**Background**

We rent out small underwater vehicles for hull, net and pipeline inspection. We run the fleet ourselves and pay for every repair. Each thruster needs a submersible brushless motor to turn its propeller. Motors fail through leaks, sand, fishing line and worn bearings, and each failure ends a day's hire. We need 3,000 motors a year.

**Goals**

- Speed constant of 200 rpm/V at the propeller, on a supply of 14.8 to 42 V and up to 600 W of continuous input.
- At the propeller under water: 0.6 N m at 6,700 rpm continuously, and 1.7 N m for a few seconds at up to 4,000 rpm, in both directions.
- Propeller thrust of 100 N along the shaft, toward or away from the vehicle.
- Work in sea water down to 100 m, with the windings protected to IP68. Coarse sand and fishing line must not jam the motor.
- Bearings replaceable in our own workshop without disconnecting the supply wires.
- Unit cost below 90 euros, ex works.

**Constraints**

- At most 55 mm across, at most 75 mm from the mounting face to the propeller hub, and at most 550 g without propeller.
- The motor bolts to a flat plate by four M4 screws on a 25 mm square. The plate has a 20 mm hole in the middle, and 10 mm is free behind the mounting face.
- The propeller weighs 0.1 kg. Its hub is 18 mm long, with an 8 mm bore, two flats 7 mm apart and an M4 retaining screw.
- The vehicle's controller is three-phase, reversible and sensorless, rated 50 V and 45 A. Its three 2.5 mm² wires must leave sideways, because the plate covers the mounting face.

# The design

**Water first**

At 100 m the sea adds about 1 MPa. A dry housing would need a shaft seal holding that pressure at 6,700 rpm, where an 8 mm shaft rubs at 2.8 m/s. An ordinary lip seal is made for a small fraction of that pressure. An oil-filled housing with a compensator works, but adds a bladder, a seal and oil changes to every repair. I let the water in instead: the motor runs flooded, epoxy keeps the copper dry, and no wall carries a pressure difference. That saves a housing, which also helps the 90 euros.

**Torque inside 75 mm**

A gearbox would need its own dry or oil-filled space, so the propeller sits on the rotor shaft. With an inner rotor in a 55 mm body, the air gap lies on a diameter of about 30 mm. With the rotor outside the stator it lies near 41 mm. At equal shear in the gap, torque goes with diameter squared times length, so the 31 mm stack I need outside becomes 58 mm inside. Ends, coils and bearings take another 37 mm, which makes 95 mm. The outrunner wins, at 50 mm across and 68 mm from the mounting face to the top of its hub.

The stator has twelve teeth and the rotor fourteen poles. Each phase has thirteen turns on four teeth, 52 in all, connected in delta. One turn more or less per tooth shifts the speed constant by 8%; in star, with about 7.5 turns, it would be 13%. Delta also lets me use 0.8 mm wire, which bends easily round a 3.2 mm tooth. I estimate 207 rpm/V and 0.046 N m/A, to be tested.

At the rated point, 17.1 A × 0.046 gives 0.79 N m. Water drag, bearing seals and iron take an estimated 0.19, leaving 0.6 N m. At 41 A I expect 1.82 N m, a little under 41 × 0.046 because the iron starts to saturate, less 0.09, or 1.7 N m, inside the controller's 45 A. Warm resistance between lines is about 0.11 Ω, so copper loss is 17.1² × 0.11 = 32 W. Spread over 40 cm² of stator surface, that costs about 11 K through 0.4 mm of resin at 0.3 W/m K.

The core is 86 sheets of 0.35 mm electrical steel. At 258,000 sheets a year a progressive die pays. Epoxy powder 0.25 mm thick insulates the slots.

**A gap that lets silt through**

From tooth to magnet there is 1.15 mm: 0.30 to 0.41 mm of potting, 0.4 mm of water, and 0.34 to 0.45 mm of epoxy lining over the magnets. Both resin surfaces have 0.2° of draft and widen toward the base, so the tools come out and the water gap stays even.

Water enters between a lip on the base and the can. That clearance is 0.25 mm a side, less than the water gap, so a grain that gets past should not wedge further in. The lip reaches 3.7 mm into the can, which also helps to keep line out. Four slanted 1.5 mm vents in the end cap turn with the rotor and throw water and silt outward. How much they pump has to be measured. Coarse sand measures about 0.5 to 1 mm, so with the rotor at rest a bare vent would admit grains wider than the water gap. A strip of 0.1 mm stainless foil, bonded inside the cap, therefore covers all four with etched slots 0.2 mm wide. It leaves about 4.4 of the vents' 7.1 mm² open. Rotation presses it onto its seat and should throw out any grain that has settled in a vent.

**Bearings and the path of 100 N**

The base and the tube through the stator are one piece, so both bearing seats are machined true to the stator seat. A 608 sits flush in the mounting face. A second 608, 22 mm across, would not go inside the stator's 20 mm bore, so a pair of sealed 688s supports the propeller end. All are stainless. Marine grease fills the tube between them and leaves no air for depth to compress.

Thrust toward the vehicle runs through an E-clip and a shim into the 688 pair and its step in the tube. If the cap's grip on the shaft gave nothing, the clip groove would carry it on about 8.4 mm², at 12 MPa. One 688 has a static radial rating of roughly 0.55 kN. For so light a bearing I allow a quarter of that along the axis, about 0.14 kN, which is still above the load. Thrust away from the vehicle goes through a collar into the 608, where a quarter of the static rating is about 0.33 kN. If the collar slipped, its M4 screw would carry the load in the shaft's notch on about 7.7 mm², at 13 MPa of shear. The collar stands 7 mm behind the face and is 18 mm across, so it passes the plate's hole.

The shaft is 316 rod, bought ground to size, with only its ends and clip groove turned and its flats and notches milled. At the propeller flats, counting the M4 end hole, 1.7 N m gives about 28 MPa of shear.

**Materials and processes at 3,000 a year**

Base, end cap and collar are turned from 6061-T6 bar and anodised. Die castings would need tools and would still have to be turned at every seat. Stainless loses on mass: the base is about 21 cm³, 56 g in aluminium and 167 g in stainless, and those 111 g alone would break the 550 g limit.

The can has to carry flux, so it is mild steel turned from tube, with a 1.75 mm wall, zinc plated and e-coated all over. It is bonded to the cap. Fourteen coated N42SH magnets sit between teeth on the cap. At 8,400 rpm each 3.4 g magnet presses outward with about 58 N, into the can and not off it. The lining also fills facing grooves in can and cap and locks them together. A die-cut polyester label goes on the can.

**Three wires out sideways**

No wire crosses the turning joint. Three soldered splices close the delta under the coils. From them 1.4 mm enamelled leads run in a moulded PBT-GF30 carrier, which keeps them off the aluminium and guides them to a small FR4 board. The board lies in a pocket open to the face and the rim, with 5.8 mm of depth over it for the vehicle's wires. Its three solder pads are at 4.3 mm pitch.

**Building and opening it**

The laminations are stacked, bonded, insulated and wound, and the carrier is glued underneath. This stator is bonded over the tube, with a flat setting its angle. The board is bedded and soldered, then everything is potted under vacuum. Next come the 608, the grease and the 688s.

On the rotor, the clip is snapped on the shaft and the cap pressed down to it, with retaining compound and two set screws. Can, magnets, lining, vent screen and label follow, then balancing. The rotor goes in under control of a fixture, because the magnets pull hard. The collar is set to 0.1 mm of end play.

For a bearing change the motor comes off its plate and one set screw frees the collar. The shaft slides in the inner rings, so the rotor draws out. A thin drift, passed aslant through the 608's bore, can drive the 688s out of the tube; the 608 is then driven out through the tube's 14 mm bore. The solder joints stay untouched, if the wires have enough slack.

**Check against the brief**

- Speed constant, 200 rpm/V: estimated at 207; to be tested.
- Supply and input: rated point estimated at 590 W on 39 V; to be tested. On the full 42 V, 600 W leaves only about 0.5 N m, at 7,300 rpm.
- Torque, 0.6 and 1.7 N m in both directions: the estimates, 0.60 and 1.73 N m, are too close to count as met; to be tested under water. At the rated point only 10 W are left below 600 W, so if the drag proves higher, the can's shape or the water gap must change.
- Thrust, 100 N each way: met on static strength; bearing life under it is to be tested. The collar relies first on its screw's grip; if that slips, end play can grow by 0.3 mm before the shaft's notch stops it.
- 100 m and IP68: to be tested. Both resin castings need proving for voids. The pads are protected only once the user fills the pocket with resin.
- Sand and line: to be tested. Both ways in, 0.25 mm at the lip and 0.2 mm at the vent screen, are narrower than coarse sand and than the 0.4 mm water gap. The screen has to be tested in sand for clogging and for choking the cooling water. Line thinner than 0.25 mm can still pass the lip; if it jams the rotor, the can's mouth needs a closer lip or a line cutter. Finer grit still reaches the bearings, which remain the wearing parts in sea water.
- Bearing replacement: access is met; driving out the bonded rings without harming the potting is to be tested.
- Size: met, 50.1 mm across over the label; the propeller seats 68.5 mm from the face and the collar takes 7 mm behind it.
- Mass: the pieces add up to about 490 g, below 550 g; to be weighed.
- Plate, propeller and wires: met, with M4 holes on 25 mm, a 7.95 mm seat with flats 7 mm apart, an M4 end thread and the side pocket.
- Cost: not costed; the sum for 3,000 a year has to be worked out from suppliers' prices before release. The flooded layout, direct drive, turned bar, ready-ground shaft rod and standard bearings serve it.

design.py (build123d, millimetres) builds the pieces and their assembly, and ends with product, the parts list, where each made piece names the folder of its shop programs. Its other words: bodies: what moves as one, the first standing still; joins: how the copies of a body hold; joints: a tree, each at 0 in the pose drawn; flexible: thin and springy; cables: drawn only; order: each copy with the way it comes from, and how far; show: about six seconds of the product at work; stands: false if it is held, hung or bolted down; mounted: what a wall, door or bench holds; part_of: the larger machine; in_place: wound, tied or threaded where it sits; yearly: how many are made in a year; spec: the ratings, loads, sizes and flows of such a product; drives: what moves each axis; tools: tool points with their payload.

FILE: design.py
"""Flooded outrunner motor for underwater thrusters: 12 teeth, 14 poles, 200 rpm/V, 14.8 to 42 V, 600 W.

Pieces on the axis are built along z from the mounting face toward the propeller, with the terminal pocket toward -x.
"""
import functools
import math

from build123d import *


# Body
BODY_D = 50
BODY_LENGTH = 61  # with the cap's chamfer
POCKET_TILT = 11
EDGE = 0.2  # broken edges
LEAD_IN = 0.3

# Bearings
SHAFT_D = 8
MAIN_D, MAIN_W, MAIN_INNER_D, MAIN_SHIELD_D = 22, 7, 12.5, 19.6  # 608
TUBE_BEARING_D, TUBE_BEARING_W, TUBE_INNER_D = 16, 5, 10.6  # 688
TUBE_BEARINGS = 2  # a pair at the propeller end
SHIELD_SUNK = 0.6  # below the rings' faces
SHIELD_RIM, SHIELD_GROOVE = 0.3, 0.25
SHIELD_NOTCHES, SHIELD_CLOCK = 9, 24
RING_GAP = 0.1  # between shield and inner ring
SEAT_PLAY = 0.02  # G7 seats with retaining compound: the rings keep their clearance, and the bare seats stay dry

# Base
BASE_T = 10.8
BASE_CHAMFER = 2.8
MOUNT_SQUARE = 25  # four M4 for the vehicle's plate
M4, M4_PITCH, M4_CORE = 4, 0.7, 3.3
SINK_D = 4.9  # at the mouth of every M4 hole
MOUNT_THREAD, MOUNT_DRILL = 6, 7.2
DRILL_POINT = 118
POCKET_W, POCKET_DEPTH, POCKET_BACK, POCKET_R = 14.2, 7.4, 14.8, 3.2
LEAD_SLOT_L, LEAD_SLOT_W = 13.6, 4.6  # under the board, for the lead carrier's spout
LIP_D, LIP_TOP = 46, 15  # the water's way in, 0.25 wide inside the can's mouth: no grain that passes it can wedge in the water gap
WELL_D, WELL_FLOOR = 43.6, 9  # holds the lead carrier and the foot of the potting
ROOT_D = 20.2  # the tube inside the well
TUBE_D, TUBE_BORE, TUBE_TOP = 19.95, 14, 56.5  # 0.05 of glue line in the stack
TUBE_FLAT = 9.4  # from the axis; clocks stack and lead carrier and carries the torque
NOSE_D, NOSE_CONE = 18.4, 2  # inside the flat: an even wall round the 688s, and a lead-in for the stack
MAIN_RELIEF_D, MAIN_RELIEF = 19, 0.5  # keeps the step off the shield
MAIN_SEAT_D, TUBE_SEAT_D = MAIN_D + SEAT_PLAY, TUBE_BEARING_D + SEAT_PLAY
TUBE_SEAT = TUBE_TOP - TUBE_BEARINGS * TUBE_BEARING_W

# Stator core
TEETH = 12
SHEET_T, VARNISH, SHEETS = 0.35, 0.01, 86  # bonded in a press to a height of 31 +-0.2, with a sheet more or less if need be
SHEET_PITCH = SHEET_T + VARNISH
STACK_Z = 18.8
STACK_TOP = STACK_Z + SHEETS * SHEET_PITCH - VARNISH
CORE_D, CORE_BORE, CORE_FLAT = 40, 20, 9.45
TOOTH_W, TOOTH_ROOT = 3.2, 12
SHOE_ROOT, SHOE_TIP, SLOT_MOUTH = 18.7, 18.95, 2
SLOT_R = 0.2
COAT, COAT_BARE_D = 0.25, 22.8  # epoxy powder in the slots and on the ends, clear of the lead carrier

# Resin, cast under vacuum: the potting in a sleeve that stands on the lip, the lining round a mandrel on the shaft
RESIN_DRAFT = 0.2  # both widen toward the base, so the gap between them is even
WATER_GAP = 0.4
LINING_BORE, LINING_Z, LINING_TOP = 41.4, 16, 50  # the bore at its top; 0.34 to 0.45 of cover on the magnets
POT_TOP = 55.5  # 1.9 over the end turns; 0.3 to 0.4 of cover on the teeth

# Winding: thirteen turns a tooth, in delta
PHASES = 3
WIRE_D, ENAMELLED_D, WIRE_PITCH, WIRE_BEND = 0.8, 0.86, 0.88, 1.2
INNER_TURNS, OUTER_TURNS = 7, 6
FIRST_TURN = 12.7  # from the axis
TURN_SIDE = TOOTH_W / 2 + COAT + ENAMELLED_D / 2  # the inner layer, from the tooth's middle
LAYER_RISE = 0.45  # where the outer layer crosses the inner
LINK_Z, CROSSOVER_Z, SPLICE_Z = 13.7, 12.8, 11.5  # levels under the coils
FIRST_LINK, SECOND_LINK = (14, 17), (11.9, 196)  # radius and angle where a link passes its neighbour's tail
CROSSOVER = [(15, 20), (14.6, 50), (13, 80), (12.4, 110), (12.2, 140)]  # half way round the hub
CROSSOVER_BEND = 10
SPLICE_ANGLE, SPLICE_R = 48, 17.5  # from the phase's first tooth
SLEEVE_D, SLEEVE_L = 3, 7
SPLICE_IN, SPLICE_OUT = 0.6, 0.5  # the phase ends lie inside the sleeve's axis, the lead outside
LEAD_D, LEAD_BEND = 1.4, 4.4
LEAD_LANE_R, LEAD_LANE_Z = 19.7, 13.4  # the far splice's lead passes over the next sleeve
LEAD_RUN, LEAD_RISE = 9, 5  # from a sleeve's middle to the first bend of a near lead, and of the far one
LEAD_LANE, LEAD_LANE_BEND = range(40, 151, 22), 12
STATOR_CLOCK = -SPLICE_ANGLE  # one splice lies opposite the pocket

# Lead carrier: a trough under the stack that keeps every wire off the base and holds the leads at the board's pitch
CARRIER_T, CARRIER_DRAFT = 1, 0.5
CARRIER_D, CARRIER_RIM = 43.2, 14
CARRIER_BORE, CARRIER_FLAT = 20.4, 9.5  # at the stack
CARRIER_MOUTH = 21.3  # lead-in for the tube
GATE_SUNK, GATE_FLAT_W = 0.6, 10  # a flat in the rim keeps the gate's stub off the well's wall
SPOUT_L, SPOUT_TAPER, SPOUT_PLAY = 1.3, 20, 0.1
FUNNEL_D, FUNNEL_LEAN = 3.1, 0.6  # the outer funnels lean toward the bends of their leads

# Terminal board
BOARD_T, BOARD_PLAY = 1.6, 0.2
BOARD_Z = POCKET_DEPTH - BOARD_T
PAD_PITCH = 4.3
PAD_X, PAD_L, PAD_W = -21.5, 3.9, 3.6
JOINT_X, JOINT_D = -17.7, 2.6
LEAD_HOLE, LEAD_PROUD = 1.7, 0.6  # a lead ends inside its dome of solder
TINNING_H, TINNING_SLOPE, TINNING_R = 0.6, 50, 0.3
JOINT_H = 1.2
TERMINALS = [-PAD_PITCH, 0, PAD_PITCH]

# Rotor
RUNNING_GAP = 0.5
CAN_Z, CAN_L = BASE_T + RUNNING_GAP, 40
CAN_TOP = CAN_Z + CAN_L
CAN_BORE = 46.5
POLES = 14
MAGNET_L, MAGNET_W, MAGNET_T = 30, 7.5, 2
MAGNET_BED = 0.1  # the can's coats and a glue line of 0.07
SPIGOT_BED = 0.07  # the coats of can and cap and a glue line of 0.03
MAGNET_BACK, SPIGOT_D = CAN_BORE - 2 * MAGNET_BED, CAN_BORE - 2 * SPIGOT_BED
SPIGOT_L, SPIGOT_BORE = 2.5, 43.5
MAGNET_TOP = CAN_TOP - SPIGOT_L
CROWN_H, NOTCH_W, NOTCH_LEAD_IN = 10, 7.6, 0.6  # teeth on the spigot guide the can, space the magnets and take their torque
KEY_W, KEY_DEPTH = 0.9, 0.3  # facing grooves in the can and the teeth; the lining fills them and locks the can on
KEY_Z = MAGNET_TOP - KEY_W
CAP_CHAMFER, CAP_FILLET = 2, 0.4
HUB_D, HUB_TOP, HUB_SCREW_Z = 18, 68, 64.5
HUB_BORE = 7.97  # 0.02 tight on the shaft
# The vents slant from the cap's bore out through its chamfer, so the turning rotor throws water, air and silt out of them
# and draws its cooling water in at the lip
VENTS, VENT_D, VENT_SLANT, VENT_L = 4, 1.5, 45, 6
VENT_R, VENT_Z = (BODY_D - CAP_CHAMFER) / 2, BODY_LENGTH - CAP_CHAMFER / 2
# A foil strip in the cap's bore screens the vents; it ends just above the potting's edge and just below the cap's floor
SCREEN_Z, SCREEN_H, SCREEN_T, SCREEN_BED, SCREEN_SEAM = 55.4, 2.2, 0.1, 0.03, 0.5
SCREEN_SLOTS, SCREEN_SLOT_W, SCREEN_SLOT_H, SCREEN_PITCH = 4, 0.2, 1.6, 0.4  # at each vent; narrower than the lip's clearance
LABEL_L, LABEL_T = 60, 0.1  # length and thickness
LABEL_W, LABEL_R, LABEL_Z, LABEL_START = 15, 2, 32.8, 220.5
LABEL_ARC = math.degrees(LABEL_L / (BODY_D / 2 + LABEL_T / 2))

# Shaft and collar
COLLAR_D, COLLAR_PROUD, COLLAR_L = 18, 7, 6.5
COLLAR_BACK = COLLAR_L - COLLAR_PROUD
COLLAR_BOSS_D = 11.5  # bears on the inner ring only
END_PLAY = 0.1  # set with a feeler
COLLAR_SCREW_Z = -3.4
SET_SCREW_L, SET_SCREW_KEY, SET_SCREW_SOCKET, SET_SCREW_TIP = 5, 2, 2, 0.45  # ISO 4026 M4 x 5
SHIM_D, SHIM_BORE, SHIM_T = 10, 8.1, 0.5
CLIP_D, CLIP_GROOVE, CLIP_T, CLIP_MOUTH, CLIP_PLAY = 14, 7, 0.9, 5.8, 0.05  # DIN 6799 7: the cap is pressed down to it, and it bears the thrust
CLIP_Z = TUBE_TOP + SHIM_T
CAP_FLOOR = CLIP_Z + CLIP_T
JOURNAL_D = 7.99  # rod sold ground to 8 g6, which slides through the bearings by hand
SLIP_D = 7.95  # under the collar and the propeller; these ends lead the shaft into bearings and cap
SHAFT_TOP = 86
FLAT = 3.5  # from the axis
NOTCH_L, NOTCH_FLOOR = 4.6, 3  # catches the collar's screw 1 deep, with 0.3 each way to set the end play
FLATS_Z = HUB_TOP + 0.5  # clear of the hub, so that no crevice leads into its bore
END_THREAD, END_DRILL = 8, 11  # M4 for the propeller's screw

UP = (Align.CENTER, Align.CENTER, Align.MIN)
DOWN = (Align.CENTER, Align.CENTER, Align.MAX)


def polar(radius, angle, z=0):
    return Vector(radius, 0, z).rotate(Axis.Z, angle)


def corners_at(sketch, *points):
    """The corners of a section that lie at these (radius, z)."""
    return [sketch.vertices().sort_by_distance((r, z, 0))[0] for r, z in points]


def lining_radius(z):
    return LINING_BORE / 2 + (LINING_TOP - z) * math.tan(math.radians(RESIN_DRAFT))


def potting_radius(z):
    return lining_radius(z) - WATER_GAP


def blind_thread(thread, drill):
    """A countersunk blind M4 hole with its drill point, from z = 0 upward."""
    point = M4_CORE / 2 / math.tan(math.radians(DRILL_POINT / 2))
    with BuildPart() as hole:
        with BuildSketch(Plane.XZ):
            Polygon((0, 0), (SINK_D / 2, 0), (M4 / 2, (SINK_D - M4) / 2), (M4 / 2, thread), (M4_CORE / 2, thread),
                    (M4_CORE / 2, drill), (0, drill + point), align=None)
        revolve(axis=Axis.Z)
    return hole.part


def cross_thread(outside):
    """A countersunk M4 hole along x, from a hub of this diameter to its axis."""
    with BuildPart() as hole:
        with BuildSketch():
            Polygon((0, 0), (outside / 2, 0), (outside / 2, SINK_D / 2), ((outside - SINK_D + M4) / 2, M4 / 2), (0, M4 / 2), align=None)
        revolve(axis=Axis.X)
    return hole.part


def bends(route):
    """For each corner of a wire's route of (point, radius): where its bend starts, its middle, where it ends."""
    for (before, _), (corner, radius), (after, _) in zip(route, route[1:], route[2:]):
        come, go = (corner - before).normalized(), (after - corner).normalized()
        half = math.radians(come.get_angle(go)) / 2
        middle = corner + (go - come).normalized() * radius * (1 / math.cos(half) - 1)
        yield corner - come * radius * math.tan(half), middle, corner + go * radius * math.tan(half)


def centre_line(route):
    edges, last = [], route[0][0]
    for start, middle, end in bends(route):
        if (start - last).length > 1e-6:
            edges.append(Edge.make_line(last, start))
        edges.append(Edge.make_three_point_arc(start, middle, end))
        last = end
    return Wire([*edges, Edge.make_line(last, route[-1][0])])


def round_wire(route, d):
    with BuildPart() as wire:
        with BuildSketch(Plane(route[0][0], z_dir=route[1][0] - route[0][0])):
            Circle(d / 2)
        sweep(path=centre_line(route), clean=False)
    return wire.part


@functools.cache
def make_base():
    """Mounting plate and stator tube in one, with a bearing seat at each end."""
    r, mount_hole = BODY_D / 2, blind_thread(MOUNT_THREAD, MOUNT_DRILL)
    with BuildPart() as base:
        with BuildSketch(Plane.XZ) as section:
            Polygon((MAIN_SEAT_D / 2, 0), (r, 0), (r, BASE_T), (LIP_D / 2, BASE_T), (LIP_D / 2, LIP_TOP), (WELL_D / 2, LIP_TOP),
                    (WELL_D / 2, WELL_FLOOR), (ROOT_D / 2, WELL_FLOOR), (ROOT_D / 2, LIP_TOP), (TUBE_D / 2, LIP_TOP + LEAD_IN),
                    (TUBE_D / 2, TUBE_SEAT - NOSE_CONE), (NOSE_D / 2, TUBE_SEAT), (NOSE_D / 2, TUBE_TOP), (TUBE_SEAT_D / 2, TUBE_TOP),
                    (TUBE_SEAT_D / 2, TUBE_SEAT), (TUBE_BORE / 2, TUBE_SEAT), (TUBE_BORE / 2, MAIN_W + MAIN_RELIEF),
                    (MAIN_RELIEF_D / 2, MAIN_W + MAIN_RELIEF), (MAIN_RELIEF_D / 2, MAIN_W), (MAIN_SEAT_D / 2, MAIN_W), align=None)
            chamfer(corners_at(section, (r, 0)), BASE_CHAMFER)
            chamfer(corners_at(section, (r, BASE_T)), EDGE)
            chamfer(corners_at(section, (MAIN_SEAT_D / 2, 0), (LIP_D / 2, LIP_TOP), (NOSE_D / 2, TUBE_TOP), (TUBE_SEAT_D / 2, TUBE_TOP)), LEAD_IN)
        revolve(axis=Axis.Z)
        # Terminal pocket, open to the face and the rim
        with BuildSketch():
            with Locations((-POCKET_BACK, 0)):
                RectangleRounded(r, POCKET_W, POCKET_R, align=(Align.MAX, Align.CENTER))
        extrude(amount=POCKET_DEPTH, mode=Mode.SUBTRACT)
        with BuildSketch():
            with Locations((JOINT_X, 0)):
                SlotOverall(LEAD_SLOT_L, LEAD_SLOT_W, rotation=90)
        extrude(amount=WELL_FLOOR, mode=Mode.SUBTRACT)
        with GridLocations(MOUNT_SQUARE, MOUNT_SQUARE, 2, 2):
            add(mount_hole, mode=Mode.SUBTRACT)
        with BuildSketch(Plane.XY.offset(WELL_FLOOR)):
            with PolarLocations(TUBE_FLAT, 1, STATOR_CLOCK):
                Rectangle(ROOT_D / 2 - TUBE_FLAT + EDGE, TUBE_D, align=(Align.MIN, Align.CENTER))
        extrude(amount=TUBE_SEAT - WELL_FLOOR, mode=Mode.SUBTRACT)
    return base.part


def slot_corners():
    """The slot between the teeth at 0 and 30 degrees, as its corner points, open past the rim."""
    half = 180 / TEETH
    slope, mouth = math.tan(math.radians(half)), SLOT_MOUTH / 2 / math.cos(math.radians(half))
    rim = CORE_D / 2 + SLOT_MOUTH / 4
    side = [(TOOTH_ROOT, TOOTH_W / 2), (SHOE_ROOT, TOOTH_W / 2), (SHOE_TIP, SHOE_TIP * slope - mouth), (rim, rim * slope - mouth)]
    other = [Vector(x, -y).rotate(Axis.Z, 2 * half) for x, y in reversed(side)]
    return [Vector(TOOTH_ROOT, TOOTH_ROOT * slope), *(Vector(p) for p in side), *other]


@functools.cache
def core_outline(coat=0):
    """Hub and teeth, with a coat of this thickness in the slots."""
    with BuildSketch() as slot:
        Polygon(*slot_corners(), align=None)
        if coat:
            offset(amount=-coat, kind=Kind.INTERSECTION)
        else:
            fillet(slot.vertices(), SLOT_R)
    with BuildSketch() as outline:
        Circle(CORE_D / 2)
        with PolarLocations(0, TEETH):
            add(slot.sketch, mode=Mode.SUBTRACT)
    return outline.sketch


def keyed_bore(d=CORE_BORE, flat=CORE_FLAT):
    """Round, with the flat that keys it to the tube."""
    with BuildSketch() as bore:
        Circle(d / 2)
        split(bisect_by=Plane.YZ.offset(flat), keep=Keep.BOTTOM)
    return bore.sketch


@functools.cache
def make_lamination():
    iron, bore = core_outline(), keyed_bore()
    with BuildPart() as sheet:
        with BuildSketch():
            add(iron)
            add(bore, mode=Mode.SUBTRACT)
        extrude(amount=SHEET_T)
    return sheet.part


@functools.cache
def make_core_insulation():
    iron, coated = core_outline(), core_outline(COAT)
    with BuildPart() as insulation:
        with BuildSketch(Plane.XY.offset(STACK_Z - COAT)):
            add(coated)
            Circle(COAT_BARE_D / 2, mode=Mode.SUBTRACT)
        extrude(amount=STACK_TOP - STACK_Z + 2 * COAT)
        with BuildSketch(Plane.XY.offset(STACK_Z)):
            add(iron)
        extrude(amount=STACK_TOP - STACK_Z, mode=Mode.SUBTRACT)
    return insulation.part


def coil_route(tooth, hand, z_in, z_out):
    """One coil with half-round ends: the inner layer runs out to the shoe, the outer layer back. hand is 1 or -1."""
    turns = [(k, 0) for k in range(INNER_TURNS)] + [(INNER_TURNS - 1 - k, 1) for k in range(OUTER_TURNS)]

    def leg(turn, side, z=0):
        place, layer = turn
        return Vector(FIRST_TURN + place * WIRE_PITCH, side * hand * (TURN_SIDE + layer * WIRE_PITCH), z).rotate(Axis.Z, tooth * 360 / TEETH)

    def half_round(a, b, z, way):
        radius = (b - a).length / 2
        return [(point + Vector(0, 0, z + way * radius), radius) for point in (a, b)]

    route = [(leg(turns[0], 1, z_in), WIRE_BEND)]
    for turn, following in zip(turns, turns[1:] + [None]):
        route += half_round(leg(turn, 1), leg(turn, -1), STACK_TOP + COAT, 1)
        if following:
            route += half_round(leg(turn, -1), leg(following, 1), STACK_Z - COAT - (turn[1] + following[1]) * LAYER_RISE, -1)
    return route + [(leg(turns[-1], -1, z_out), WIRE_BEND)]


def in_splice(angle, out, along, z=SPLICE_Z):
    """A point by the sleeve at this angle: outward from its axis, and along it."""
    return Vector(SPLICE_R + out, along, z).rotate(Axis.Z, angle)


def phase_route():
    """One phase: two neighbouring teeth in opposite hands, then the two teeth across from them."""
    start_z, end_z = SPLICE_Z + WIRE_PITCH / 2, SPLICE_Z - WIRE_PITCH / 2
    next_splice, across = SPLICE_ANGLE + 360 / PHASES, TEETH // 2
    tip, mouth = SLEEVE_L / 2, SLEEVE_L / 2 + WIRE_BEND
    return [
        (in_splice(SPLICE_ANGLE, -SPLICE_IN, tip, start_z), 0),
        (in_splice(SPLICE_ANGLE, -SPLICE_IN, -mouth, start_z), WIRE_BEND),
        *coil_route(1, -1, start_z, LINK_Z),
        (polar(*FIRST_LINK, LINK_Z), WIRE_BEND),
        *coil_route(0, 1, LINK_Z, CROSSOVER_Z),
        *[(polar(*point, CROSSOVER_Z), CROSSOVER_BEND) for point in CROSSOVER],
        *coil_route(across, -1, CROSSOVER_Z, LINK_Z),
        (polar(*SECOND_LINK, LINK_Z), WIRE_BEND),
        *coil_route(across + 1, 1, LINK_Z, end_z),
        (in_splice(next_splice, -SPLICE_IN, mouth, end_z), WIRE_BEND),
        (in_splice(next_splice, -SPLICE_IN, -tip, end_z), 0),
    ]


@functools.cache
def make_phase_winding():
    """Three of these, 120 degrees apart, give the teeth the sequence aACcbBAacCBb."""
    return round_wire(phase_route(), WIRE_D)


@functools.cache
def make_splice_sleeve():
    """Two phase ends and a lead, stripped, soldered and sleeved; its axis is y. Solder and sleeve are one solid."""
    with BuildPart() as sleeve:
        with BuildSketch(Plane.XZ):
            Circle(SLEEVE_D / 2)
            with Locations((-SPLICE_IN, WIRE_PITCH / 2), (-SPLICE_IN, -WIRE_PITCH / 2)):
                Circle(WIRE_D / 2, mode=Mode.SUBTRACT)
            with Locations((SPLICE_OUT, 0)):
                Circle(LEAD_D / 2, mode=Mode.SUBTRACT)
        extrude(amount=SLEEVE_L / 2, both=True)
    return sleeve.part


def lead_routes():
    """From each splice round the well and down through the slot to its hole in the board."""
    step, tip = 360 / PHASES, SLEEVE_L / 2

    def down(y, z):
        return [(Vector(JOINT_X, y, z), LEAD_BEND), (Vector(JOINT_X, y, BOARD_Z - LEAD_PROUD), 0)]

    def near(side):
        return [(in_splice(side * step, SPLICE_OUT, -side * tip), 0), (in_splice(side * step, SPLICE_OUT, side * LEAD_RUN), LEAD_BEND),
                *down(side * PAD_PITCH, SPLICE_Z)]

    far = [(in_splice(0, SPLICE_OUT, -tip), 0), (in_splice(0, SPLICE_OUT, LEAD_RISE), LEAD_BEND),
           *[(polar(LEAD_LANE_R, angle, LEAD_LANE_Z), LEAD_LANE_BEND) for angle in LEAD_LANE], *down(0, LEAD_LANE_Z)]
    return [near(-1), far, near(1)]


def on_splices():
    return [Rot(0, 0, k * 360 / PHASES) * Pos(SPLICE_R, 0, SPLICE_Z) for k in range(PHASES)]


def on_phases():
    return [Rot(0, 0, STATOR_CLOCK + k * 360 / PHASES) for k in range(PHASES)]


def carrier_bore():
    """The room for the tube: keyed like the stack, widening toward the base, with a lead-in there."""
    bore = keyed_bore(CARRIER_BORE, CARRIER_FLAT)
    with BuildPart() as room:
        with BuildSketch(Plane.XY.offset(STACK_Z)):
            add(bore, rotation=STATOR_CLOCK)
        extrude(amount=WELL_FLOOR - STACK_Z, taper=-CARRIER_DRAFT)
        with Locations((0, 0, WELL_FLOOR)):
            Cone(CARRIER_MOUTH / 2, CARRIER_FLAT, CARRIER_MOUTH / 2 - CARRIER_FLAT, align=UP)
    return room.part


def lead_funnels():
    with BuildPart() as funnels:
        for y in TERMINALS:
            with BuildSketch(Plane.XY.offset(WELL_FLOOR - SPOUT_L)):
                with Locations((JOINT_X, y)):
                    Circle(LEAD_HOLE / 2)
            with BuildSketch(Plane.XY.offset(WELL_FLOOR + CARRIER_T)):
                with Locations((JOINT_X, y + FUNNEL_LEAN * y / PAD_PITCH)):
                    Circle(FUNNEL_D / 2)
            loft()
    return funnels.part


@functools.cache
def make_lead_carrier():
    """Glued under the wound stack, it goes onto the tube with it, stops it on the well's floor and leads its spout into the slot."""
    bore, funnels, slope = carrier_bore(), lead_funnels(), math.tan(math.radians(CARRIER_DRAFT))
    floor, hub, rim = WELL_FLOOR + CARRIER_T, CARRIER_BORE / 2 + CARRIER_T, CARRIER_D / 2 - (CARRIER_RIM - WELL_FLOOR) * slope
    hub_foot, rim_foot = hub + (STACK_Z - floor) * slope, rim - CARRIER_T - (CARRIER_RIM - floor) * slope
    with BuildPart() as carrier:
        with BuildSketch(Plane.XZ) as section:
            Polygon((0, WELL_FLOOR), (CARRIER_D / 2, WELL_FLOOR), (rim, CARRIER_RIM), (rim - CARRIER_T, CARRIER_RIM), (rim_foot, floor),
                    (hub_foot, floor), (hub, STACK_Z), (0, STACK_Z), align=None)
            fillet(corners_at(section, (hub, STACK_Z)), EDGE)
        revolve(axis=Axis.Z)
        # Flat for the gate, beside the spout; the wall behind it keeps its thickness
        flat = [(GATE_SUNK - CARRIER_D / 2, WELL_FLOOR), (GATE_SUNK - rim, CARRIER_RIM)]
        with BuildSketch(Plane.XZ):
            Polygon(*flat, (GATE_SUNK + CARRIER_T - rim, CARRIER_RIM), (GATE_SUNK - rim_foot, floor), align=None)
        extrude(amount=GATE_FLAT_W / 2, both=True)
        with BuildSketch(Plane.XZ):
            Polygon(*flat, (-CARRIER_D, CARRIER_RIM), (-CARRIER_D, WELL_FLOOR), align=None)
        extrude(amount=GATE_FLAT_W, both=True, mode=Mode.SUBTRACT)
        brim = carrier.faces().filter_by(Plane.XY).sort_by(Axis.Z)[2]
        fillet(brim.inner_wires()[0].edges(), EDGE)
        trough = carrier.faces().filter_by(Plane.XY).sort_by(Axis.Z)[1]
        fillet(trough.edges(), CARRIER_T / 2)
        with BuildSketch(Plane.XY.offset(WELL_FLOOR)):
            with Locations((JOINT_X, 0)):
                SlotOverall(LEAD_SLOT_L - 2 * SPOUT_PLAY, LEAD_SLOT_W - 2 * SPOUT_PLAY, rotation=90)
        extrude(amount=-SPOUT_L, taper=SPOUT_TAPER)
        add([bore, funnels], mode=Mode.SUBTRACT)
    return carrier.part


def coil_room():
    """What one coil's two layers take up; the resin between its turns is left out."""
    margin, tip = ENAMELLED_D / 2, FIRST_TURN + (INNER_TURNS - 1) * WIRE_PITCH
    with BuildPart() as room:
        for layer, turns in enumerate((INNER_TURNS, OUTER_TURNS)):
            near, far = STACK_Z - COAT - layer * (2 * LAYER_RISE + margin), STACK_TOP + COAT
            with BuildSketch(Plane.YZ.offset(tip + margin)):
                SlotCenterPoint((0, (near + far) / 2), (0, far), 2 * (TURN_SIDE + layer * WIRE_PITCH + margin))
            extrude(amount=-(turns - 1) * WIRE_PITCH - 2 * margin)
    return room.part


@functools.cache
def make_potting():
    """Epoxy cast under vacuum round core, coils, splices, leads and their carrier, down to the board."""
    clock, hub, brim = Rot(0, 0, STATOR_CLOCK), (CARRIER_BORE + CARRIER_T) / 2 + EDGE, POT_TOP - LEAD_IN
    iron, bore, coil = core_outline(), keyed_bore(), coil_room()
    buried = [make_lead_carrier(), clock * make_core_insulation(), *[place * make_splice_sleeve() for place in on_splices()],
              *[round_wire(route, LEAD_D) for route in lead_routes()], *[place * make_phase_winding() for place in on_phases()]]
    with BuildPart() as potting:
        with BuildSketch(Plane.XZ):
            Polygon((hub + CARRIER_T, WELL_FLOOR), (WELL_D / 2, WELL_FLOOR), (WELL_D / 2, LIP_TOP), (potting_radius(LIP_TOP), LIP_TOP),
                    (potting_radius(brim), brim), (potting_radius(brim) - LEAD_IN, POT_TOP), (NOSE_D / 2, POT_TOP), (NOSE_D / 2, STACK_Z),
                    (hub, STACK_Z), (hub, WELL_FLOOR + CARRIER_T), align=None)
        revolve(axis=Axis.Z)
        with BuildSketch(Plane.XY.offset(STACK_Z)):
            add(bore, rotation=STATOR_CLOCK)
        extrude(amount=TUBE_SEAT - STACK_Z, mode=Mode.SUBTRACT)
        with BuildSketch(Plane.XY.offset(POCKET_DEPTH)):
            with Locations((JOINT_X, 0)):
                SlotOverall(LEAD_SLOT_L, LEAD_SLOT_W, rotation=90)
        extrude(amount=WELL_FLOOR - POCKET_DEPTH)
        with BuildSketch(Plane.XY.offset(STACK_Z)):
            add(iron, rotation=STATOR_CLOCK)
            add(bore, rotation=STATOR_CLOCK, mode=Mode.SUBTRACT)
        extrude(amount=STACK_TOP - STACK_Z, mode=Mode.SUBTRACT)
        with PolarLocations(0, TEETH, STATOR_CLOCK):
            add(coil, mode=Mode.SUBTRACT)
        for piece in buried:
            add(piece, mode=Mode.SUBTRACT, clean=False)
    return potting.part


@functools.cache
def make_terminal_board():
    with BuildPart() as board:
        with BuildSketch():
            with Locations((-POCKET_BACK - BOARD_PLAY, 0)):
                RectangleRounded(BODY_D / 2, POCKET_W - 2 * BOARD_PLAY, POCKET_R - BOARD_PLAY, align=(Align.MAX, Align.CENTER))
            Circle(BODY_D / 2 - BOARD_PLAY, mode=Mode.INTERSECT)
            with Locations([(JOINT_X, y) for y in TERMINALS]):
                Circle(LEAD_HOLE / 2, mode=Mode.SUBTRACT)
        extrude(amount=BOARD_T)
    return board.part


def make_board_bedding():
    """Black epoxy between the board and the pocket's wall; it closes the slot for the potting."""
    with BuildPart() as bedding:
        with BuildSketch(Plane.XY.offset(BOARD_Z)):
            with Locations((-POCKET_BACK, 0)):
                RectangleRounded(BODY_D / 2, POCKET_W, POCKET_R, align=(Align.MAX, Align.CENTER))
            with Locations((-POCKET_BACK - BOARD_PLAY, 0)):
                RectangleRounded(BODY_D / 2, POCKET_W - 2 * BOARD_PLAY, POCKET_R - BOARD_PLAY, align=(Align.MAX, Align.CENTER), mode=Mode.SUBTRACT)
            Circle(BODY_D / 2 - BOARD_PLAY, mode=Mode.INTERSECT)
        extrude(amount=BOARD_T)
    return bedding.part


def make_pad_tinning():
    """The cushion of solder on a square pad, ready for the user's wire."""
    with BuildPart() as tinning:
        with BuildSketch():
            Rectangle(PAD_L, PAD_W)
        extrude(amount=TINNING_H, taper=TINNING_SLOPE)
        fillet(tinning.edges().group_by(Axis.Z)[-1], TINNING_R)
    return tinning.part


def make_lead_joint():
    """The dome of solder over a lead's end."""
    radius = (JOINT_D ** 2 / 4 + JOINT_H ** 2) / (2 * JOINT_H)
    with BuildPart() as joint:
        with BuildSketch(Plane.XZ):
            with BuildLine():
                Polyline((0, JOINT_H), (0, 0), (JOINT_D / 2, 0))
                RadiusArc((0, JOINT_H), (JOINT_D / 2, 0), radius)
            make_face()
        revolve(axis=Axis.Z)
    return joint.part


def plain_ring(outside, bore, width, edge=0):
    with BuildPart() as ring:
        Cylinder(outside / 2, width, align=UP)
        if edge:
            chamfer(ring.edges().filter_by(GeomType.CIRCLE), edge)
        Hole(bore / 2)
    return ring.part


def make_main_bearing_outer():
    """The 608's outer ring with its two shields, each crimped in by a notched rim."""
    bore, groove = MAIN_INNER_D / 2 + RING_GAP, MAIN_SHIELD_D / 2
    rim = groove - SHIELD_GROOVE
    with BuildPart() as ring:
        with BuildSketch(Plane.XZ) as section:
            Polygon((bore, SHIELD_SUNK), (rim - SHIELD_RIM, SHIELD_SUNK), (rim - SHIELD_RIM, SHIELD_SUNK / 3), (rim, SHIELD_SUNK / 3),
                    (rim, SHIELD_SUNK), (groove, SHIELD_SUNK), (groove, 0), (MAIN_D / 2, 0), (MAIN_D / 2, MAIN_W / 2), (bore, MAIN_W / 2), align=None)
            fillet(corners_at(section, (MAIN_D / 2, 0)), LEAD_IN)
        revolve(axis=Axis.Z)
        with BuildSketch():
            with PolarLocations(rim - SHIELD_RIM / 2, SHIELD_NOTCHES, SHIELD_CLOCK):
                Rectangle(SHIELD_RIM + SHIELD_GROOVE, SHIELD_GROOVE)
        extrude(amount=SHIELD_SUNK, mode=Mode.SUBTRACT)
        mirror(about=Plane.XY.offset(MAIN_W / 2))
    return ring.part


def make_main_bearing_inner():
    return plain_ring(MAIN_INNER_D, SHAFT_D, MAIN_W)


def make_tube_bearing_outer():
    return plain_ring(TUBE_BEARING_D, TUBE_INNER_D + 2 * RING_GAP, TUBE_BEARING_W, LEAD_IN)


def make_tube_bearing_inner():
    return plain_ring(TUBE_INNER_D, SHAFT_D, TUBE_BEARING_W)


def make_grease():
    """Fills the tube between the bearings, so that depth finds no air there to push water after."""
    return plain_ring(TUBE_BORE, SHAFT_D + 2 * RING_GAP, TUBE_SEAT - MAIN_W - MAIN_RELIEF - RING_GAP)


def make_shim():
    return plain_ring(SHIM_D, SHIM_BORE, SHIM_T)


def make_clip():
    """An E-clip, open toward +x; the reliefs between its three lugs are left out."""
    with BuildPart() as clip:
        with BuildSketch():
            Circle(CLIP_D / 2)
            Circle(CLIP_GROOVE / 2, mode=Mode.SUBTRACT)
            Rectangle(CLIP_D, CLIP_MOUTH, align=(Align.MIN, Align.CENTER), mode=Mode.SUBTRACT)
        extrude(amount=CLIP_T)
    return clip.part


@functools.cache
def make_shaft():
    """One ground diameter through bearings and cap."""
    end_hole, groove_top = blind_thread(END_THREAD, END_DRILL), CLIP_Z + CLIP_T + CLIP_PLAY
    with BuildPart() as shaft:
        with BuildSketch(Plane.XZ) as section:
            Polygon((0, -COLLAR_PROUD), (SLIP_D / 2, -COLLAR_PROUD), (SLIP_D / 2, -LEAD_IN), (JOURNAL_D / 2, 0), (JOURNAL_D / 2, CLIP_Z),
                    (CLIP_GROOVE / 2, CLIP_Z), (CLIP_GROOVE / 2, groove_top), (JOURNAL_D / 2, groove_top),
                    (JOURNAL_D / 2, HUB_TOP - LEAD_IN), (SLIP_D / 2, HUB_TOP), (SLIP_D / 2, SHAFT_TOP), (0, SHAFT_TOP), align=None)
            chamfer(corners_at(section, (SLIP_D / 2, -COLLAR_PROUD), (SLIP_D / 2, SHAFT_TOP)), LEAD_IN)
        revolve(axis=Axis.Z)
        # Notch for the collar's screw
        with Locations((-NOTCH_FLOOR, 0, COLLAR_SCREW_Z)):
            Box(SHAFT_D, SHAFT_D, NOTCH_L, align=(Align.MAX, Align.CENTER, Align.CENTER), mode=Mode.SUBTRACT)
        # Two notches for the cap's screws, shut in by the hub, and two flats that drive the propeller
        for z, length in ((HUB_SCREW_Z - NOTCH_L / 2, NOTCH_L), (FLATS_Z, SHAFT_TOP - FLATS_Z)):
            with BuildSketch(Plane.XY.offset(z)):
                with PolarLocations(FLAT, 2):
                    Rectangle(SHAFT_D, SHAFT_D, align=(Align.MIN, Align.CENTER))
            extrude(amount=length, mode=Mode.SUBTRACT)
        with Locations(Location((0, 0, SHAFT_TOP), (180, 0, 0))):
            add(end_hole, mode=Mode.SUBTRACT)
    return shaft.part


@functools.cache
def make_collar():
    """Holds the rotor against thrust away from the base."""
    back, screw_hole = COLLAR_BACK, cross_thread(COLLAR_D)
    with BuildPart() as collar:
        with BuildSketch(Plane.XZ) as section:
            Polygon((SHAFT_D / 2, -COLLAR_PROUD), (COLLAR_D / 2, -COLLAR_PROUD), (COLLAR_D / 2, back), (COLLAR_BOSS_D / 2 - back - END_PLAY, back),
                    (COLLAR_BOSS_D / 2, -END_PLAY), (SHAFT_D / 2, -END_PLAY), align=None)
            chamfer(corners_at(section, (SHAFT_D / 2, -COLLAR_PROUD), (COLLAR_D / 2, -COLLAR_PROUD), (COLLAR_D / 2, back)), EDGE)
            chamfer(corners_at(section, (SHAFT_D / 2, -END_PLAY)), LEAD_IN)
        revolve(axis=Axis.Z)
        with Locations(Location((0, 0, COLLAR_SCREW_Z), (0, 0, 180))):
            add(screw_hole, mode=Mode.SUBTRACT)
    return collar.part


def vent_mouths():
    """Where each vent leaves the cap's chamfer, with z pointing down the hole."""
    angles = [(k + 0.5) * 360 / VENTS for k in range(VENTS)]
    return [Plane(polar(VENT_R, angle, VENT_Z), z_dir=-polar(1, angle, math.tan(math.radians(VENT_SLANT)))) for angle in angles]


@functools.cache
def make_end_cap():
    """Carries the can on its spigot and passes its torque to the shaft. Its bore runs on from the lining's and seals the casting mandrel."""
    r, crown, screw_hole = BODY_D / 2, MAGNET_TOP - CROWN_H, cross_thread(HUB_D)
    with BuildPart() as notch:
        with BuildSketch(Plane.YZ.offset(LINING_BORE / 2)):
            Polygon((0, crown), (NOTCH_W / 2 + NOTCH_LEAD_IN, crown), (NOTCH_W / 2, crown + NOTCH_LEAD_IN), (NOTCH_W / 2, MAGNET_TOP), (0, MAGNET_TOP), align=None)
            mirror(about=Plane.YZ)
        extrude(amount=r - LINING_BORE / 2)
    with BuildPart() as cap:
        with BuildSketch(Plane.XZ) as section:
            Polygon((HUB_BORE / 2, CAP_FLOOR), (LINING_BORE / 2, CAP_FLOOR), (LINING_BORE / 2, LINING_TOP), (SPIGOT_BORE / 2, LINING_TOP),
                    (SPIGOT_BORE / 2, crown), (SPIGOT_D / 2, crown), (SPIGOT_D / 2, KEY_Z), (SPIGOT_D / 2 - KEY_DEPTH, KEY_Z),
                    (SPIGOT_D / 2 - KEY_DEPTH, MAGNET_TOP), (SPIGOT_D / 2, MAGNET_TOP), (SPIGOT_D / 2, CAN_TOP), (r, CAN_TOP), (r, BODY_LENGTH),
                    (HUB_D / 2, BODY_LENGTH), (HUB_D / 2, HUB_TOP), (HUB_BORE / 2, HUB_TOP), align=None)
            chamfer(corners_at(section, (r, BODY_LENGTH)), CAP_CHAMFER)
            chamfer(corners_at(section, (r, CAN_TOP)), EDGE)
            chamfer(corners_at(section, (HUB_BORE / 2, CAP_FLOOR), (LINING_BORE / 2, LINING_TOP), (SPIGOT_D / 2, crown), (HUB_D / 2, HUB_TOP)), LEAD_IN)
            fillet(corners_at(section, (LINING_BORE / 2, CAP_FLOOR), (HUB_D / 2, BODY_LENGTH)), CAP_FILLET)
        revolve(axis=Axis.Z)
        # Notches in the spigot space the magnets
        with PolarLocations(0, POLES):
            add(notch.part, mode=Mode.SUBTRACT)
        with BuildSketch(*vent_mouths()):
            Circle(VENT_D / 2)
        extrude(amount=VENT_L, mode=Mode.SUBTRACT)
        with Locations((0, 0, HUB_SCREW_Z)), PolarLocations(0, 2):
            add(screw_hole, mode=Mode.SUBTRACT)
    return cap.part


@functools.cache
def make_can():
    """The steel ring that holds the magnets and returns their flux."""
    with BuildPart() as can:
        with BuildSketch(Plane.XZ) as section:
            Polygon((CAN_BORE / 2, CAN_Z), (BODY_D / 2, CAN_Z), (BODY_D / 2, CAN_TOP), (CAN_BORE / 2, CAN_TOP), (CAN_BORE / 2, MAGNET_TOP),
                    (CAN_BORE / 2 + KEY_DEPTH, MAGNET_TOP), (CAN_BORE / 2 + KEY_DEPTH, KEY_Z), (CAN_BORE / 2, KEY_Z), align=None)
            chamfer(corners_at(section, (BODY_D / 2, CAN_Z), (BODY_D / 2, CAN_TOP)), EDGE)
            chamfer(corners_at(section, (CAN_BORE / 2, CAN_Z), (CAN_BORE / 2, CAN_TOP)), LEAD_IN)
        revolve(axis=Axis.Z)
    return can.part


@functools.cache
def make_magnet():
    with BuildPart() as magnet:
        with BuildSketch(Plane.XY.offset(MAGNET_TOP)):
            Circle(MAGNET_BACK / 2)
            Circle(MAGNET_BACK / 2 - MAGNET_T, mode=Mode.SUBTRACT)
            Rectangle(CAN_BORE, MAGNET_W, align=(Align.MIN, Align.CENTER), mode=Mode.INTERSECT)
        extrude(amount=-MAGNET_L)
    return magnet.part


def make_rotor_lining():
    """Epoxy between and over the magnets and their ends; it runs through the notches into the ring that locks can and cap."""
    magnet, cap, mouth = make_magnet(), make_end_cap(), LINING_Z + MAGNET_T
    with BuildPart() as lining:
        with BuildSketch(Plane.XZ):
            Polygon((CAN_BORE / 2, LINING_Z), (CAN_BORE / 2, KEY_Z), (CAN_BORE / 2 + KEY_DEPTH, KEY_Z), (CAN_BORE / 2 + KEY_DEPTH, MAGNET_TOP),
                    (SPIGOT_BORE / 2, MAGNET_TOP), (SPIGOT_BORE / 2, LINING_TOP), (LINING_BORE / 2, LINING_TOP), (lining_radius(mouth), mouth), align=None)
        revolve(axis=Axis.Z)
        add(cap, mode=Mode.SUBTRACT)
        with PolarLocations(0, POLES):
            add(magnet, mode=Mode.SUBTRACT)
    return lining.part


def make_vent_screen():
    """A strip of etched foil, bent into the cap's bore, with upright slots at each vent and its seam between two vents."""
    r = LINING_BORE / 2 - SCREEN_BED
    with BuildPart() as screen:
        with BuildSketch(Plane.XY.offset(SCREEN_Z)):
            Circle(r)
            Circle(r - SCREEN_T, mode=Mode.SUBTRACT)
            Rectangle(LINING_BORE, SCREEN_SEAM, align=(Align.MIN, Align.CENTER), mode=Mode.SUBTRACT)
        extrude(amount=SCREEN_H)
        with Locations((0, 0, SCREEN_Z + SCREEN_H / 2)), PolarLocations(r, VENTS, 180 / VENTS), GridLocations(1, SCREEN_PITCH, 1, SCREEN_SLOTS):
            Box(4 * SCREEN_T, SCREEN_SLOT_W, SCREEN_SLOT_H, mode=Mode.SUBTRACT)
    return screen.part


def make_label():
    """Self-adhesive film on the can, unprinted."""
    with BuildPart() as label:
        with BuildSketch(Plane.XZ):
            with Locations((BODY_D / 2, LABEL_Z)):
                Rectangle(LABEL_T, LABEL_W, align=(Align.MIN, Align.CENTER))
        revolve(axis=Axis.Z, revolution_arc=LABEL_ARC)
        fillet(label.edges().filter_by(GeomType.LINE).filter_by(lambda edge: edge.length < 2 * LABEL_T), LABEL_R)
    return label.part


def make_set_screw():
    with BuildPart() as screw:
        Cylinder(M4 / 2, SET_SCREW_L, align=DOWN)
        chamfer(screw.edges().sort_by(Axis.Z)[0], SET_SCREW_TIP)
        with BuildSketch():
            RegularPolygon(SET_SCREW_KEY / 2, 6, major_radius=False)
        extrude(amount=-SET_SCREW_SOCKET, mode=Mode.SUBTRACT)
    return screw.part


MOTOR = Pos(0, 0, BODY_D / 2) * Rot(0, POCKET_TILT, 0) * Rot(-90, 0, 0)
STATOR = MOTOR * Rot(0, 0, STATOR_CLOCK)
BOARD_FACE = MOTOR * Pos(0, 0, BOARD_Z) * Rot(180, 0, 0)
TUBE_SEATS = [MOTOR * Pos(0, 0, TUBE_SEAT + k * TUBE_BEARING_W) for k in range(TUBE_BEARINGS)]


def on_flat(angle, flat, z):
    return MOTOR * Rot(0, 0, angle) * Pos(flat + SET_SCREW_L, 0, z) * Rot(0, 90, 0)

if __name__ == "__main__":
    set_screw, tinning, joint = make_set_screw(), make_pad_tinning(), make_lead_joint()
    tube_outer, tube_inner = make_tube_bearing_outer(), make_tube_bearing_inner()
    assembly = Compound(children=[
        MOTOR * make_base(),  # Base-1
        *[STATOR * Pos(0, 0, STACK_Z + k * SHEET_PITCH) * make_lamination() for k in range(SHEETS)],  # Lamination
        STATOR * make_core_insulation(),  # Core insulation-1
        *[MOTOR * place * make_phase_winding() for place in on_phases()],  # Phase winding
        *[MOTOR * place * make_splice_sleeve() for place in on_splices()],  # Splice sleeve
        MOTOR * make_lead_carrier(),  # Lead carrier-1
        MOTOR * make_potting(),  # Potting-1
        BOARD_FACE * Pos(0, 0, -BOARD_T) * make_terminal_board(),  # Terminal board-1
        MOTOR * make_board_bedding(),  # Board bedding-1
        *[BOARD_FACE * Pos(PAD_X, y) * tinning for y in TERMINALS],  # Pad tinning
        *[BOARD_FACE * Pos(JOINT_X, y) * joint for y in TERMINALS],  # Lead joint
        MOTOR * make_main_bearing_outer(),  # Main bearing outer-1
        MOTOR * make_main_bearing_inner(),  # Main bearing inner-1
        *[place * tube_outer for place in TUBE_SEATS],  # Tube bearing outer
        *[place * tube_inner for place in TUBE_SEATS],  # Tube bearing inner
        MOTOR * Pos(0, 0, MAIN_W + MAIN_RELIEF) * make_grease(),  # Grease-1
        MOTOR * make_shaft(),  # Shaft-1
        MOTOR * Pos(0, 0, CLIP_Z) * make_clip(),  # Clip-1
        MOTOR * Pos(0, 0, TUBE_TOP) * make_shim(),  # Shim-1
        MOTOR * make_end_cap(),  # End cap-1
        MOTOR * make_can(),  # Can-1
        *[MOTOR * Rot(0, 0, k * 360 / POLES) * make_magnet() for k in range(0, POLES, 2)],  # North magnet
        *[MOTOR * Rot(0, 0, k * 360 / POLES) * make_magnet() for k in range(1, POLES, 2)],  # South magnet
        MOTOR * make_rotor_lining(),  # Rotor lining-1
        MOTOR * make_vent_screen(),  # Vent screen-1
        MOTOR * Rot(0, 0, LABEL_START) * make_label(),  # Label-1
        MOTOR * make_collar(),  # Collar-1
        on_flat(180, NOTCH_FLOOR, COLLAR_SCREW_Z) * set_screw,  # Set screw-1
        *[on_flat(angle, FLAT, HUB_SCREW_Z) * set_screw for angle in (0, 180)],  # Set screw
    ])


def at(x, y, z):
    """A point of the motor, in the product's frame."""
    return list((MOTOR * Pos(x, y, z)).position)


def way(x, y, z):
    return list(Vector(at(x, y, z)) - Vector(at(0, 0, 0)))


def copies(name, count):
    return [f"{name}-{k + 1}" for k in range(count)]


def cable(route):
    """A lead, by the ends and the middle of each of its bends; the potting holds it and takes any pull."""
    line = centre_line(route)
    stations = [(line @ 0, line % 0)] + [(edge @ t, edge % t) for edge in line.edges().filter_by(GeomType.CIRCLE) for t in (0, 0.5, 1)] + [(line @ 1, line % 1)]
    return {"d": LEAD_D, "finish": "copper", "through": [["stator", at(*point), way(*heading)] for point, heading in stations]}


FRONT, BACK = way(0, 0, -1), way(0, 0, 1)
laminations, windings = copies("Lamination", SHEETS), copies("Phase winding", PHASES)
magnets = copies("North magnet", POLES // 2) + copies("South magnet", POLES // 2)
sleeves, pads, lead_joints = copies("Splice sleeve", PHASES), copies("Pad tinning", PHASES), copies("Lead joint", PHASES)
tube_outers, tube_inners = copies("Tube bearing outer", TUBE_BEARINGS), copies("Tube bearing inner", TUBE_BEARINGS)
ALUMINIUM, ANODISED = "aluminium 6061-T6", "#4b4b4e anodised aluminium"
BEARING_STEEL = {"material": "stainless steel 420", "finish": "stainless steel"}

product = {
    "name": "Submersible brushless outrunner motor",
    "yearly": 3000,
    "part_of": "underwater thruster",
    "stands": False,  # in use the vehicle holds the base by four M4 screws, and the can turns free
    "mounted": ["Base-1"],
    "pieces": {
        "Base": {"folder": "base", "material": ALUMINIUM, "finish": ANODISED},
        "Lamination": {"folder": "lamination", "material": "electrical steel M270-35A", "finish": "steel"},
        "Core insulation": {"bought": "epoxy resin coating powder, class H", "material": "resin", "finish": "green plastic", "grams": 3},
        "Phase winding": {"folder": "phase_winding", "material": "copper", "finish": "copper", "flexible": True},  # soft enamelled wire
        "Splice sleeve": {"bought": "heat-shrink tube 3.2/1.6, cut 7 long, over a soldered splice", "finish": "black plastic", "grams": 0.1},
        "Lead carrier": {"folder": "lead_carrier", "material": "PBT-GF30", "finish": "black plastic"},
        "Potting": {"bought": "epoxy potting resin, two-part, 155 C", "material": "resin", "finish": "clear", "grams": 23},
        "Terminal board": {"folder": "terminal_board", "material": "FR4", "finish": "#1f6b3c plastic"},
        "Board bedding": {"bought": "epoxy adhesive resin, two-part, black", "material": "resin", "finish": "black plastic", "grams": 0.02},
        "Pad tinning": {"bought": "solder Sn99.3Cu0.7", "finish": "chrome", "grams": 0.04},
        "Lead joint": {"bought": "solder Sn99.3Cu0.7 with flux core", "finish": "chrome", "grams": 0.03},
        "Main bearing outer": {"bought": "BEARING 608", **BEARING_STEEL, "grams": 8.5},
        "Main bearing inner": {"bought": "BEARING 608", **BEARING_STEEL, "grams": 3.5},
        "Tube bearing outer": {"bought": "BEARING 688 2RS", **BEARING_STEEL, "grams": 2.6},
        "Tube bearing inner": {"bought": "BEARING 688 2RS", **BEARING_STEEL, "grams": 1.2},
        "Grease": {"bought": "marine bearing grease, calcium sulphonate, NLGI 2", "finish": "#3f7f8f plastic", "grams": 3.7},
        "Shaft": {"folder": "shaft", "material": "stainless steel 316", "finish": "stainless steel"},
        "Clip": {"bought": "DIN6799 7", "material": "stainless spring steel 301", "finish": "stainless steel"},
        "Shim": {"bought": "shim washer 8 x 10 x 0.5", "material": "stainless steel 316", "finish": "stainless steel", "grams": 0.1},
        "End cap": {"folder": "end_cap", "material": ALUMINIUM, "finish": ANODISED},
        "Can": {"folder": "can", "material": "mild steel S235", "finish": "#636366 paint"},  # epoxy e-coat over zinc, inside and out
        "North magnet": {"bought": "arc magnet NdFeB N42SH 30 x 7.5 x 2, nickel and epoxy coated, north inside", "finish": "black paint", "grams": 3.4},
        "South magnet": {"bought": "arc magnet NdFeB N42SH 30 x 7.5 x 2, nickel and epoxy coated, south inside", "finish": "black paint", "grams": 3.4},
        "Rotor lining": {"bought": "epoxy lining resin, two-part", "material": "resin", "finish": "clear", "grams": 5},
        "Vent screen": {"bought": "etched foil strip 129 x 2.2 x 0.1 with slots 0.2 wide", "material": "stainless steel 316", "finish": "stainless steel", "grams": 0.2},
        "Label": {"folder": "label", "material": "PET", "finish": "#dcdcdc plastic"},
        "Collar": {"folder": "collar", "material": ALUMINIUM, "finish": ANODISED},
        "Set screw": {"bought": "ISO4026 M4x5", "material": "stainless steel 316", "finish": "stainless steel"},
    },
    "bodies": {
        "stator": ["Base-1"],
        "rotor": ["Shaft-1", "Clip-1", "Shim-1", "End cap-1", "Can-1", *magnets, "Rotor lining-1", "Vent screen-1", "Label-1", "Collar-1", *copies("Set screw", 3),
                  "Main bearing inner-1", *tube_inners],
    },
    # The shaft's clip and the collar hold the rotor between the bearings; it turns without end
    "joints": [{"name": "spin", "type": "hinge", "on": "stator", "moves": "rotor", "at": at(0, 0, 0), "axis": BACK}],
    # Direct drive, 52 turns a phase in delta: 207 rpm/V, 0.046 N m/A and 0.11 ohm between lines when warm; 1.82 N m at 41 A.
    # Rated point under water, 6700 rpm: 17.1 A on 39 V (590 W) make 0.79 N m, of which water, seals and iron take 0.19.
    # On the full 42 V it turns 8400 rpm unloaded, and 7300 rpm where the 600 W leave 0.5 N m for the propeller. The peak holds to 4000 rpm.
    "drives": [{"joint": "spin", "by": ["Phase winding-1", "North magnet-1"], "rated": 0.6, "peak": 1.7, "speed": 6700 * 6, "brake": False}],
    "tools": [{"on": "Shaft-1", "at": at(0, 0, (HUB_TOP + SHAFT_TOP) / 2), "payload_kg": 0.1}],  # the user's propeller
    "joins": [
        *[[sheet, below, "glue"] for below, sheet in zip(laminations, laminations[1:])],
        *[[sheet, "Base-1", "glue"] for sheet in laminations[:int((TUBE_SEAT - NOSE_CONE - STACK_Z) / SHEET_PITCH)]],
        ["Core insulation-1", laminations[0], "glue"],  # the powder is fused to every sheet
        *[[winding, "Potting-1", "glue"] for winding in windings],
        *[[sleeves[k], windings[k - back], "solder"] for k in range(PHASES) for back in (0, 1)],
        ["Lead carrier-1", laminations[0], "glue"],
        ["Potting-1", "Base-1", "glue"],
        ["Terminal board-1", "Base-1", "glue"],
        ["Board bedding-1", "Base-1", "glue"],
        *[[solder, "Terminal board-1", "solder"] for solder in pads + lead_joints],
        # The outer rings are bonded against their steps; the inner rings slide on the shaft, so the rotor draws out once the collar is off
        *[[ring, "Base-1", "glue"] for ring in ["Main bearing outer-1", *tube_outers]],
        ["Clip-1", "Shaft-1", "snap"],
        ["Shaft-1", "End cap-1", "press"],  # wet with retaining compound, which seals the bare bore
        ["Can-1", "End cap-1", "glue"],  # epoxy between e-coat and anodising, over spigot and teeth; it fills lead-in and seam, and no bare metals meet
        *[[piece, "Can-1", "glue"] for piece in [*magnets, "Rotor lining-1", "Label-1"]],
        ["Rotor lining-1", "End cap-1", "glue"],
        ["Vent screen-1", "End cap-1", "glue"],  # epoxy, which also keeps the steel off the aluminium
        # Medium thread locker, which a key still undoes
        ["Set screw-1", "Collar-1", "glue"], ["Set screw-2", "End cap-1", "glue"], ["Set screw-3", "End cap-1", "glue"],
    ],
    # Supply: one rail, the vehicle's battery, 14.8 to 42 V; 600 W and 17.5 A at most for good, 41 A for seconds.
    # Driver: the vehicle's reversible sensorless controller (50 V, 45 A), behind its fuse and cut-off; it also brakes.
    # Motor: the controller's three 2.5 mm2 wires are soldered to pads J1.1 to J1.3; 3 oz copper runs to holes J2.1 to J2.3;
    # the three enamelled 1.5 mm2 leads below run from there to the splices, each of which joins one phase's end to the next one's start.
    # There is no brake, encoder, sensor or fan, and no wire crosses the turning joint.
    "cables": [cable(route) for route in lead_routes()],
    "order": [
        {"put": ["Base-1"]},
        {"group": "wound stator", "steps": [
            {"put": laminations[:1]},
            *[{"put": [sheet], "from": BACK, "travel": 10} for sheet in laminations[1:]],
            {"put": ["Core insulation-1"], "in_place": "poured"},  # fused on in a fluid bed
            *[{"put": [winding], "in_place": "wound"} for winding in windings],
            *[{"put": [sleeve], "in_place": "threaded"} for sleeve in sleeves],  # each with its lead, bent beforehand
            {"put": ["Lead carrier-1"], "from": FRONT, "travel": 15},  # on a keyed mandrel; its funnels gather the three leads
        ]},
        {"put": ["@wound stator"], "from": BACK, "travel": 50},
        {"put": ["Terminal board-1"], "from": FRONT, "travel": 12},
        {"put": ["Board bedding-1"], "in_place": "poured"},
        {"put": lead_joints, "from": FRONT, "travel": 10},  # melted on with an iron
        {"put": pads, "from": FRONT, "travel": 10},  # melted on with an iron
        {"put": ["Potting-1"], "in_place": "poured"},  # tube upright, in the potting sleeve
        {"put": ["Main bearing outer-1", "Main bearing inner-1"], "from": FRONT, "travel": 12},
        {"put": ["Grease-1"], "from": BACK, "travel": 55},  # gunned in from the tube's end round a pin of the shaft's size
        *[{"put": [outer, inner], "from": BACK, "travel": 15} for outer, inner in zip(tube_outers, tube_inners)],
        {"group": "rotor bell", "steps": [
            {"put": ["Shaft-1"]},
            {"put": ["Clip-1"], "from": way(-1, 0, 0), "travel": 12},
            {"put": ["End cap-1"], "from": BACK, "travel": 50},
            {"put": ["Set screw-2"], "from": way(1, 0, 0), "travel": 8},
            {"put": ["Set screw-3"], "from": way(-1, 0, 0), "travel": 8},
            {"put": ["Can-1"], "from": FRONT, "travel": 62},
            {"put": magnets, "from": FRONT, "travel": 58},
            {"put": ["Rotor lining-1"], "in_place": "poured"},  # mouth up, round the lining mandrel
            {"put": ["Vent screen-1"], "from": FRONT, "travel": 68},  # its slots turned to the vents
            {"put": ["Label-1"], "from": way(*polar(1, LABEL_START + LABEL_ARC / 2)), "travel": 20},
            {"put": ["Shim-1"], "from": FRONT, "travel": 68},
        ]},  # then balanced to G6.3 with a dab of epoxy inside the cap, which is left out
        {"put": ["@rotor bell"], "from": BACK, "travel": 68},
        {"put": ["Collar-1"], "from": FRONT, "travel": 12},
        {"put": ["Set screw-1"], "from": way(-1, 0, 0), "travel": 8},
    ],
    "show": [{"move": {"spin": 1080}, "seconds": 3.5}, {"move": {"spin": 0}, "seconds": 3}],
    # It runs flooded: IP68 holds for the potted copper, and for the bare pads only once the user has filled their pocket with resin
    "spec": {"grams": 490, "size": [BODY_D, SHAFT_TOP + COLLAR_PROUD, BODY_D], "volts": 42, "watts": 600, "ip": 68,
             "mates": [["Base-1", "holes 25"]],
             "loads": [{"on": "Shaft-1", "newtons": 100, "way": thrust, "at": at(0, 0, SHAFT_TOP)} for thrust in (FRONT, BACK)] + [{"joint": "spin", "newton_metres": 1.7}]},
}
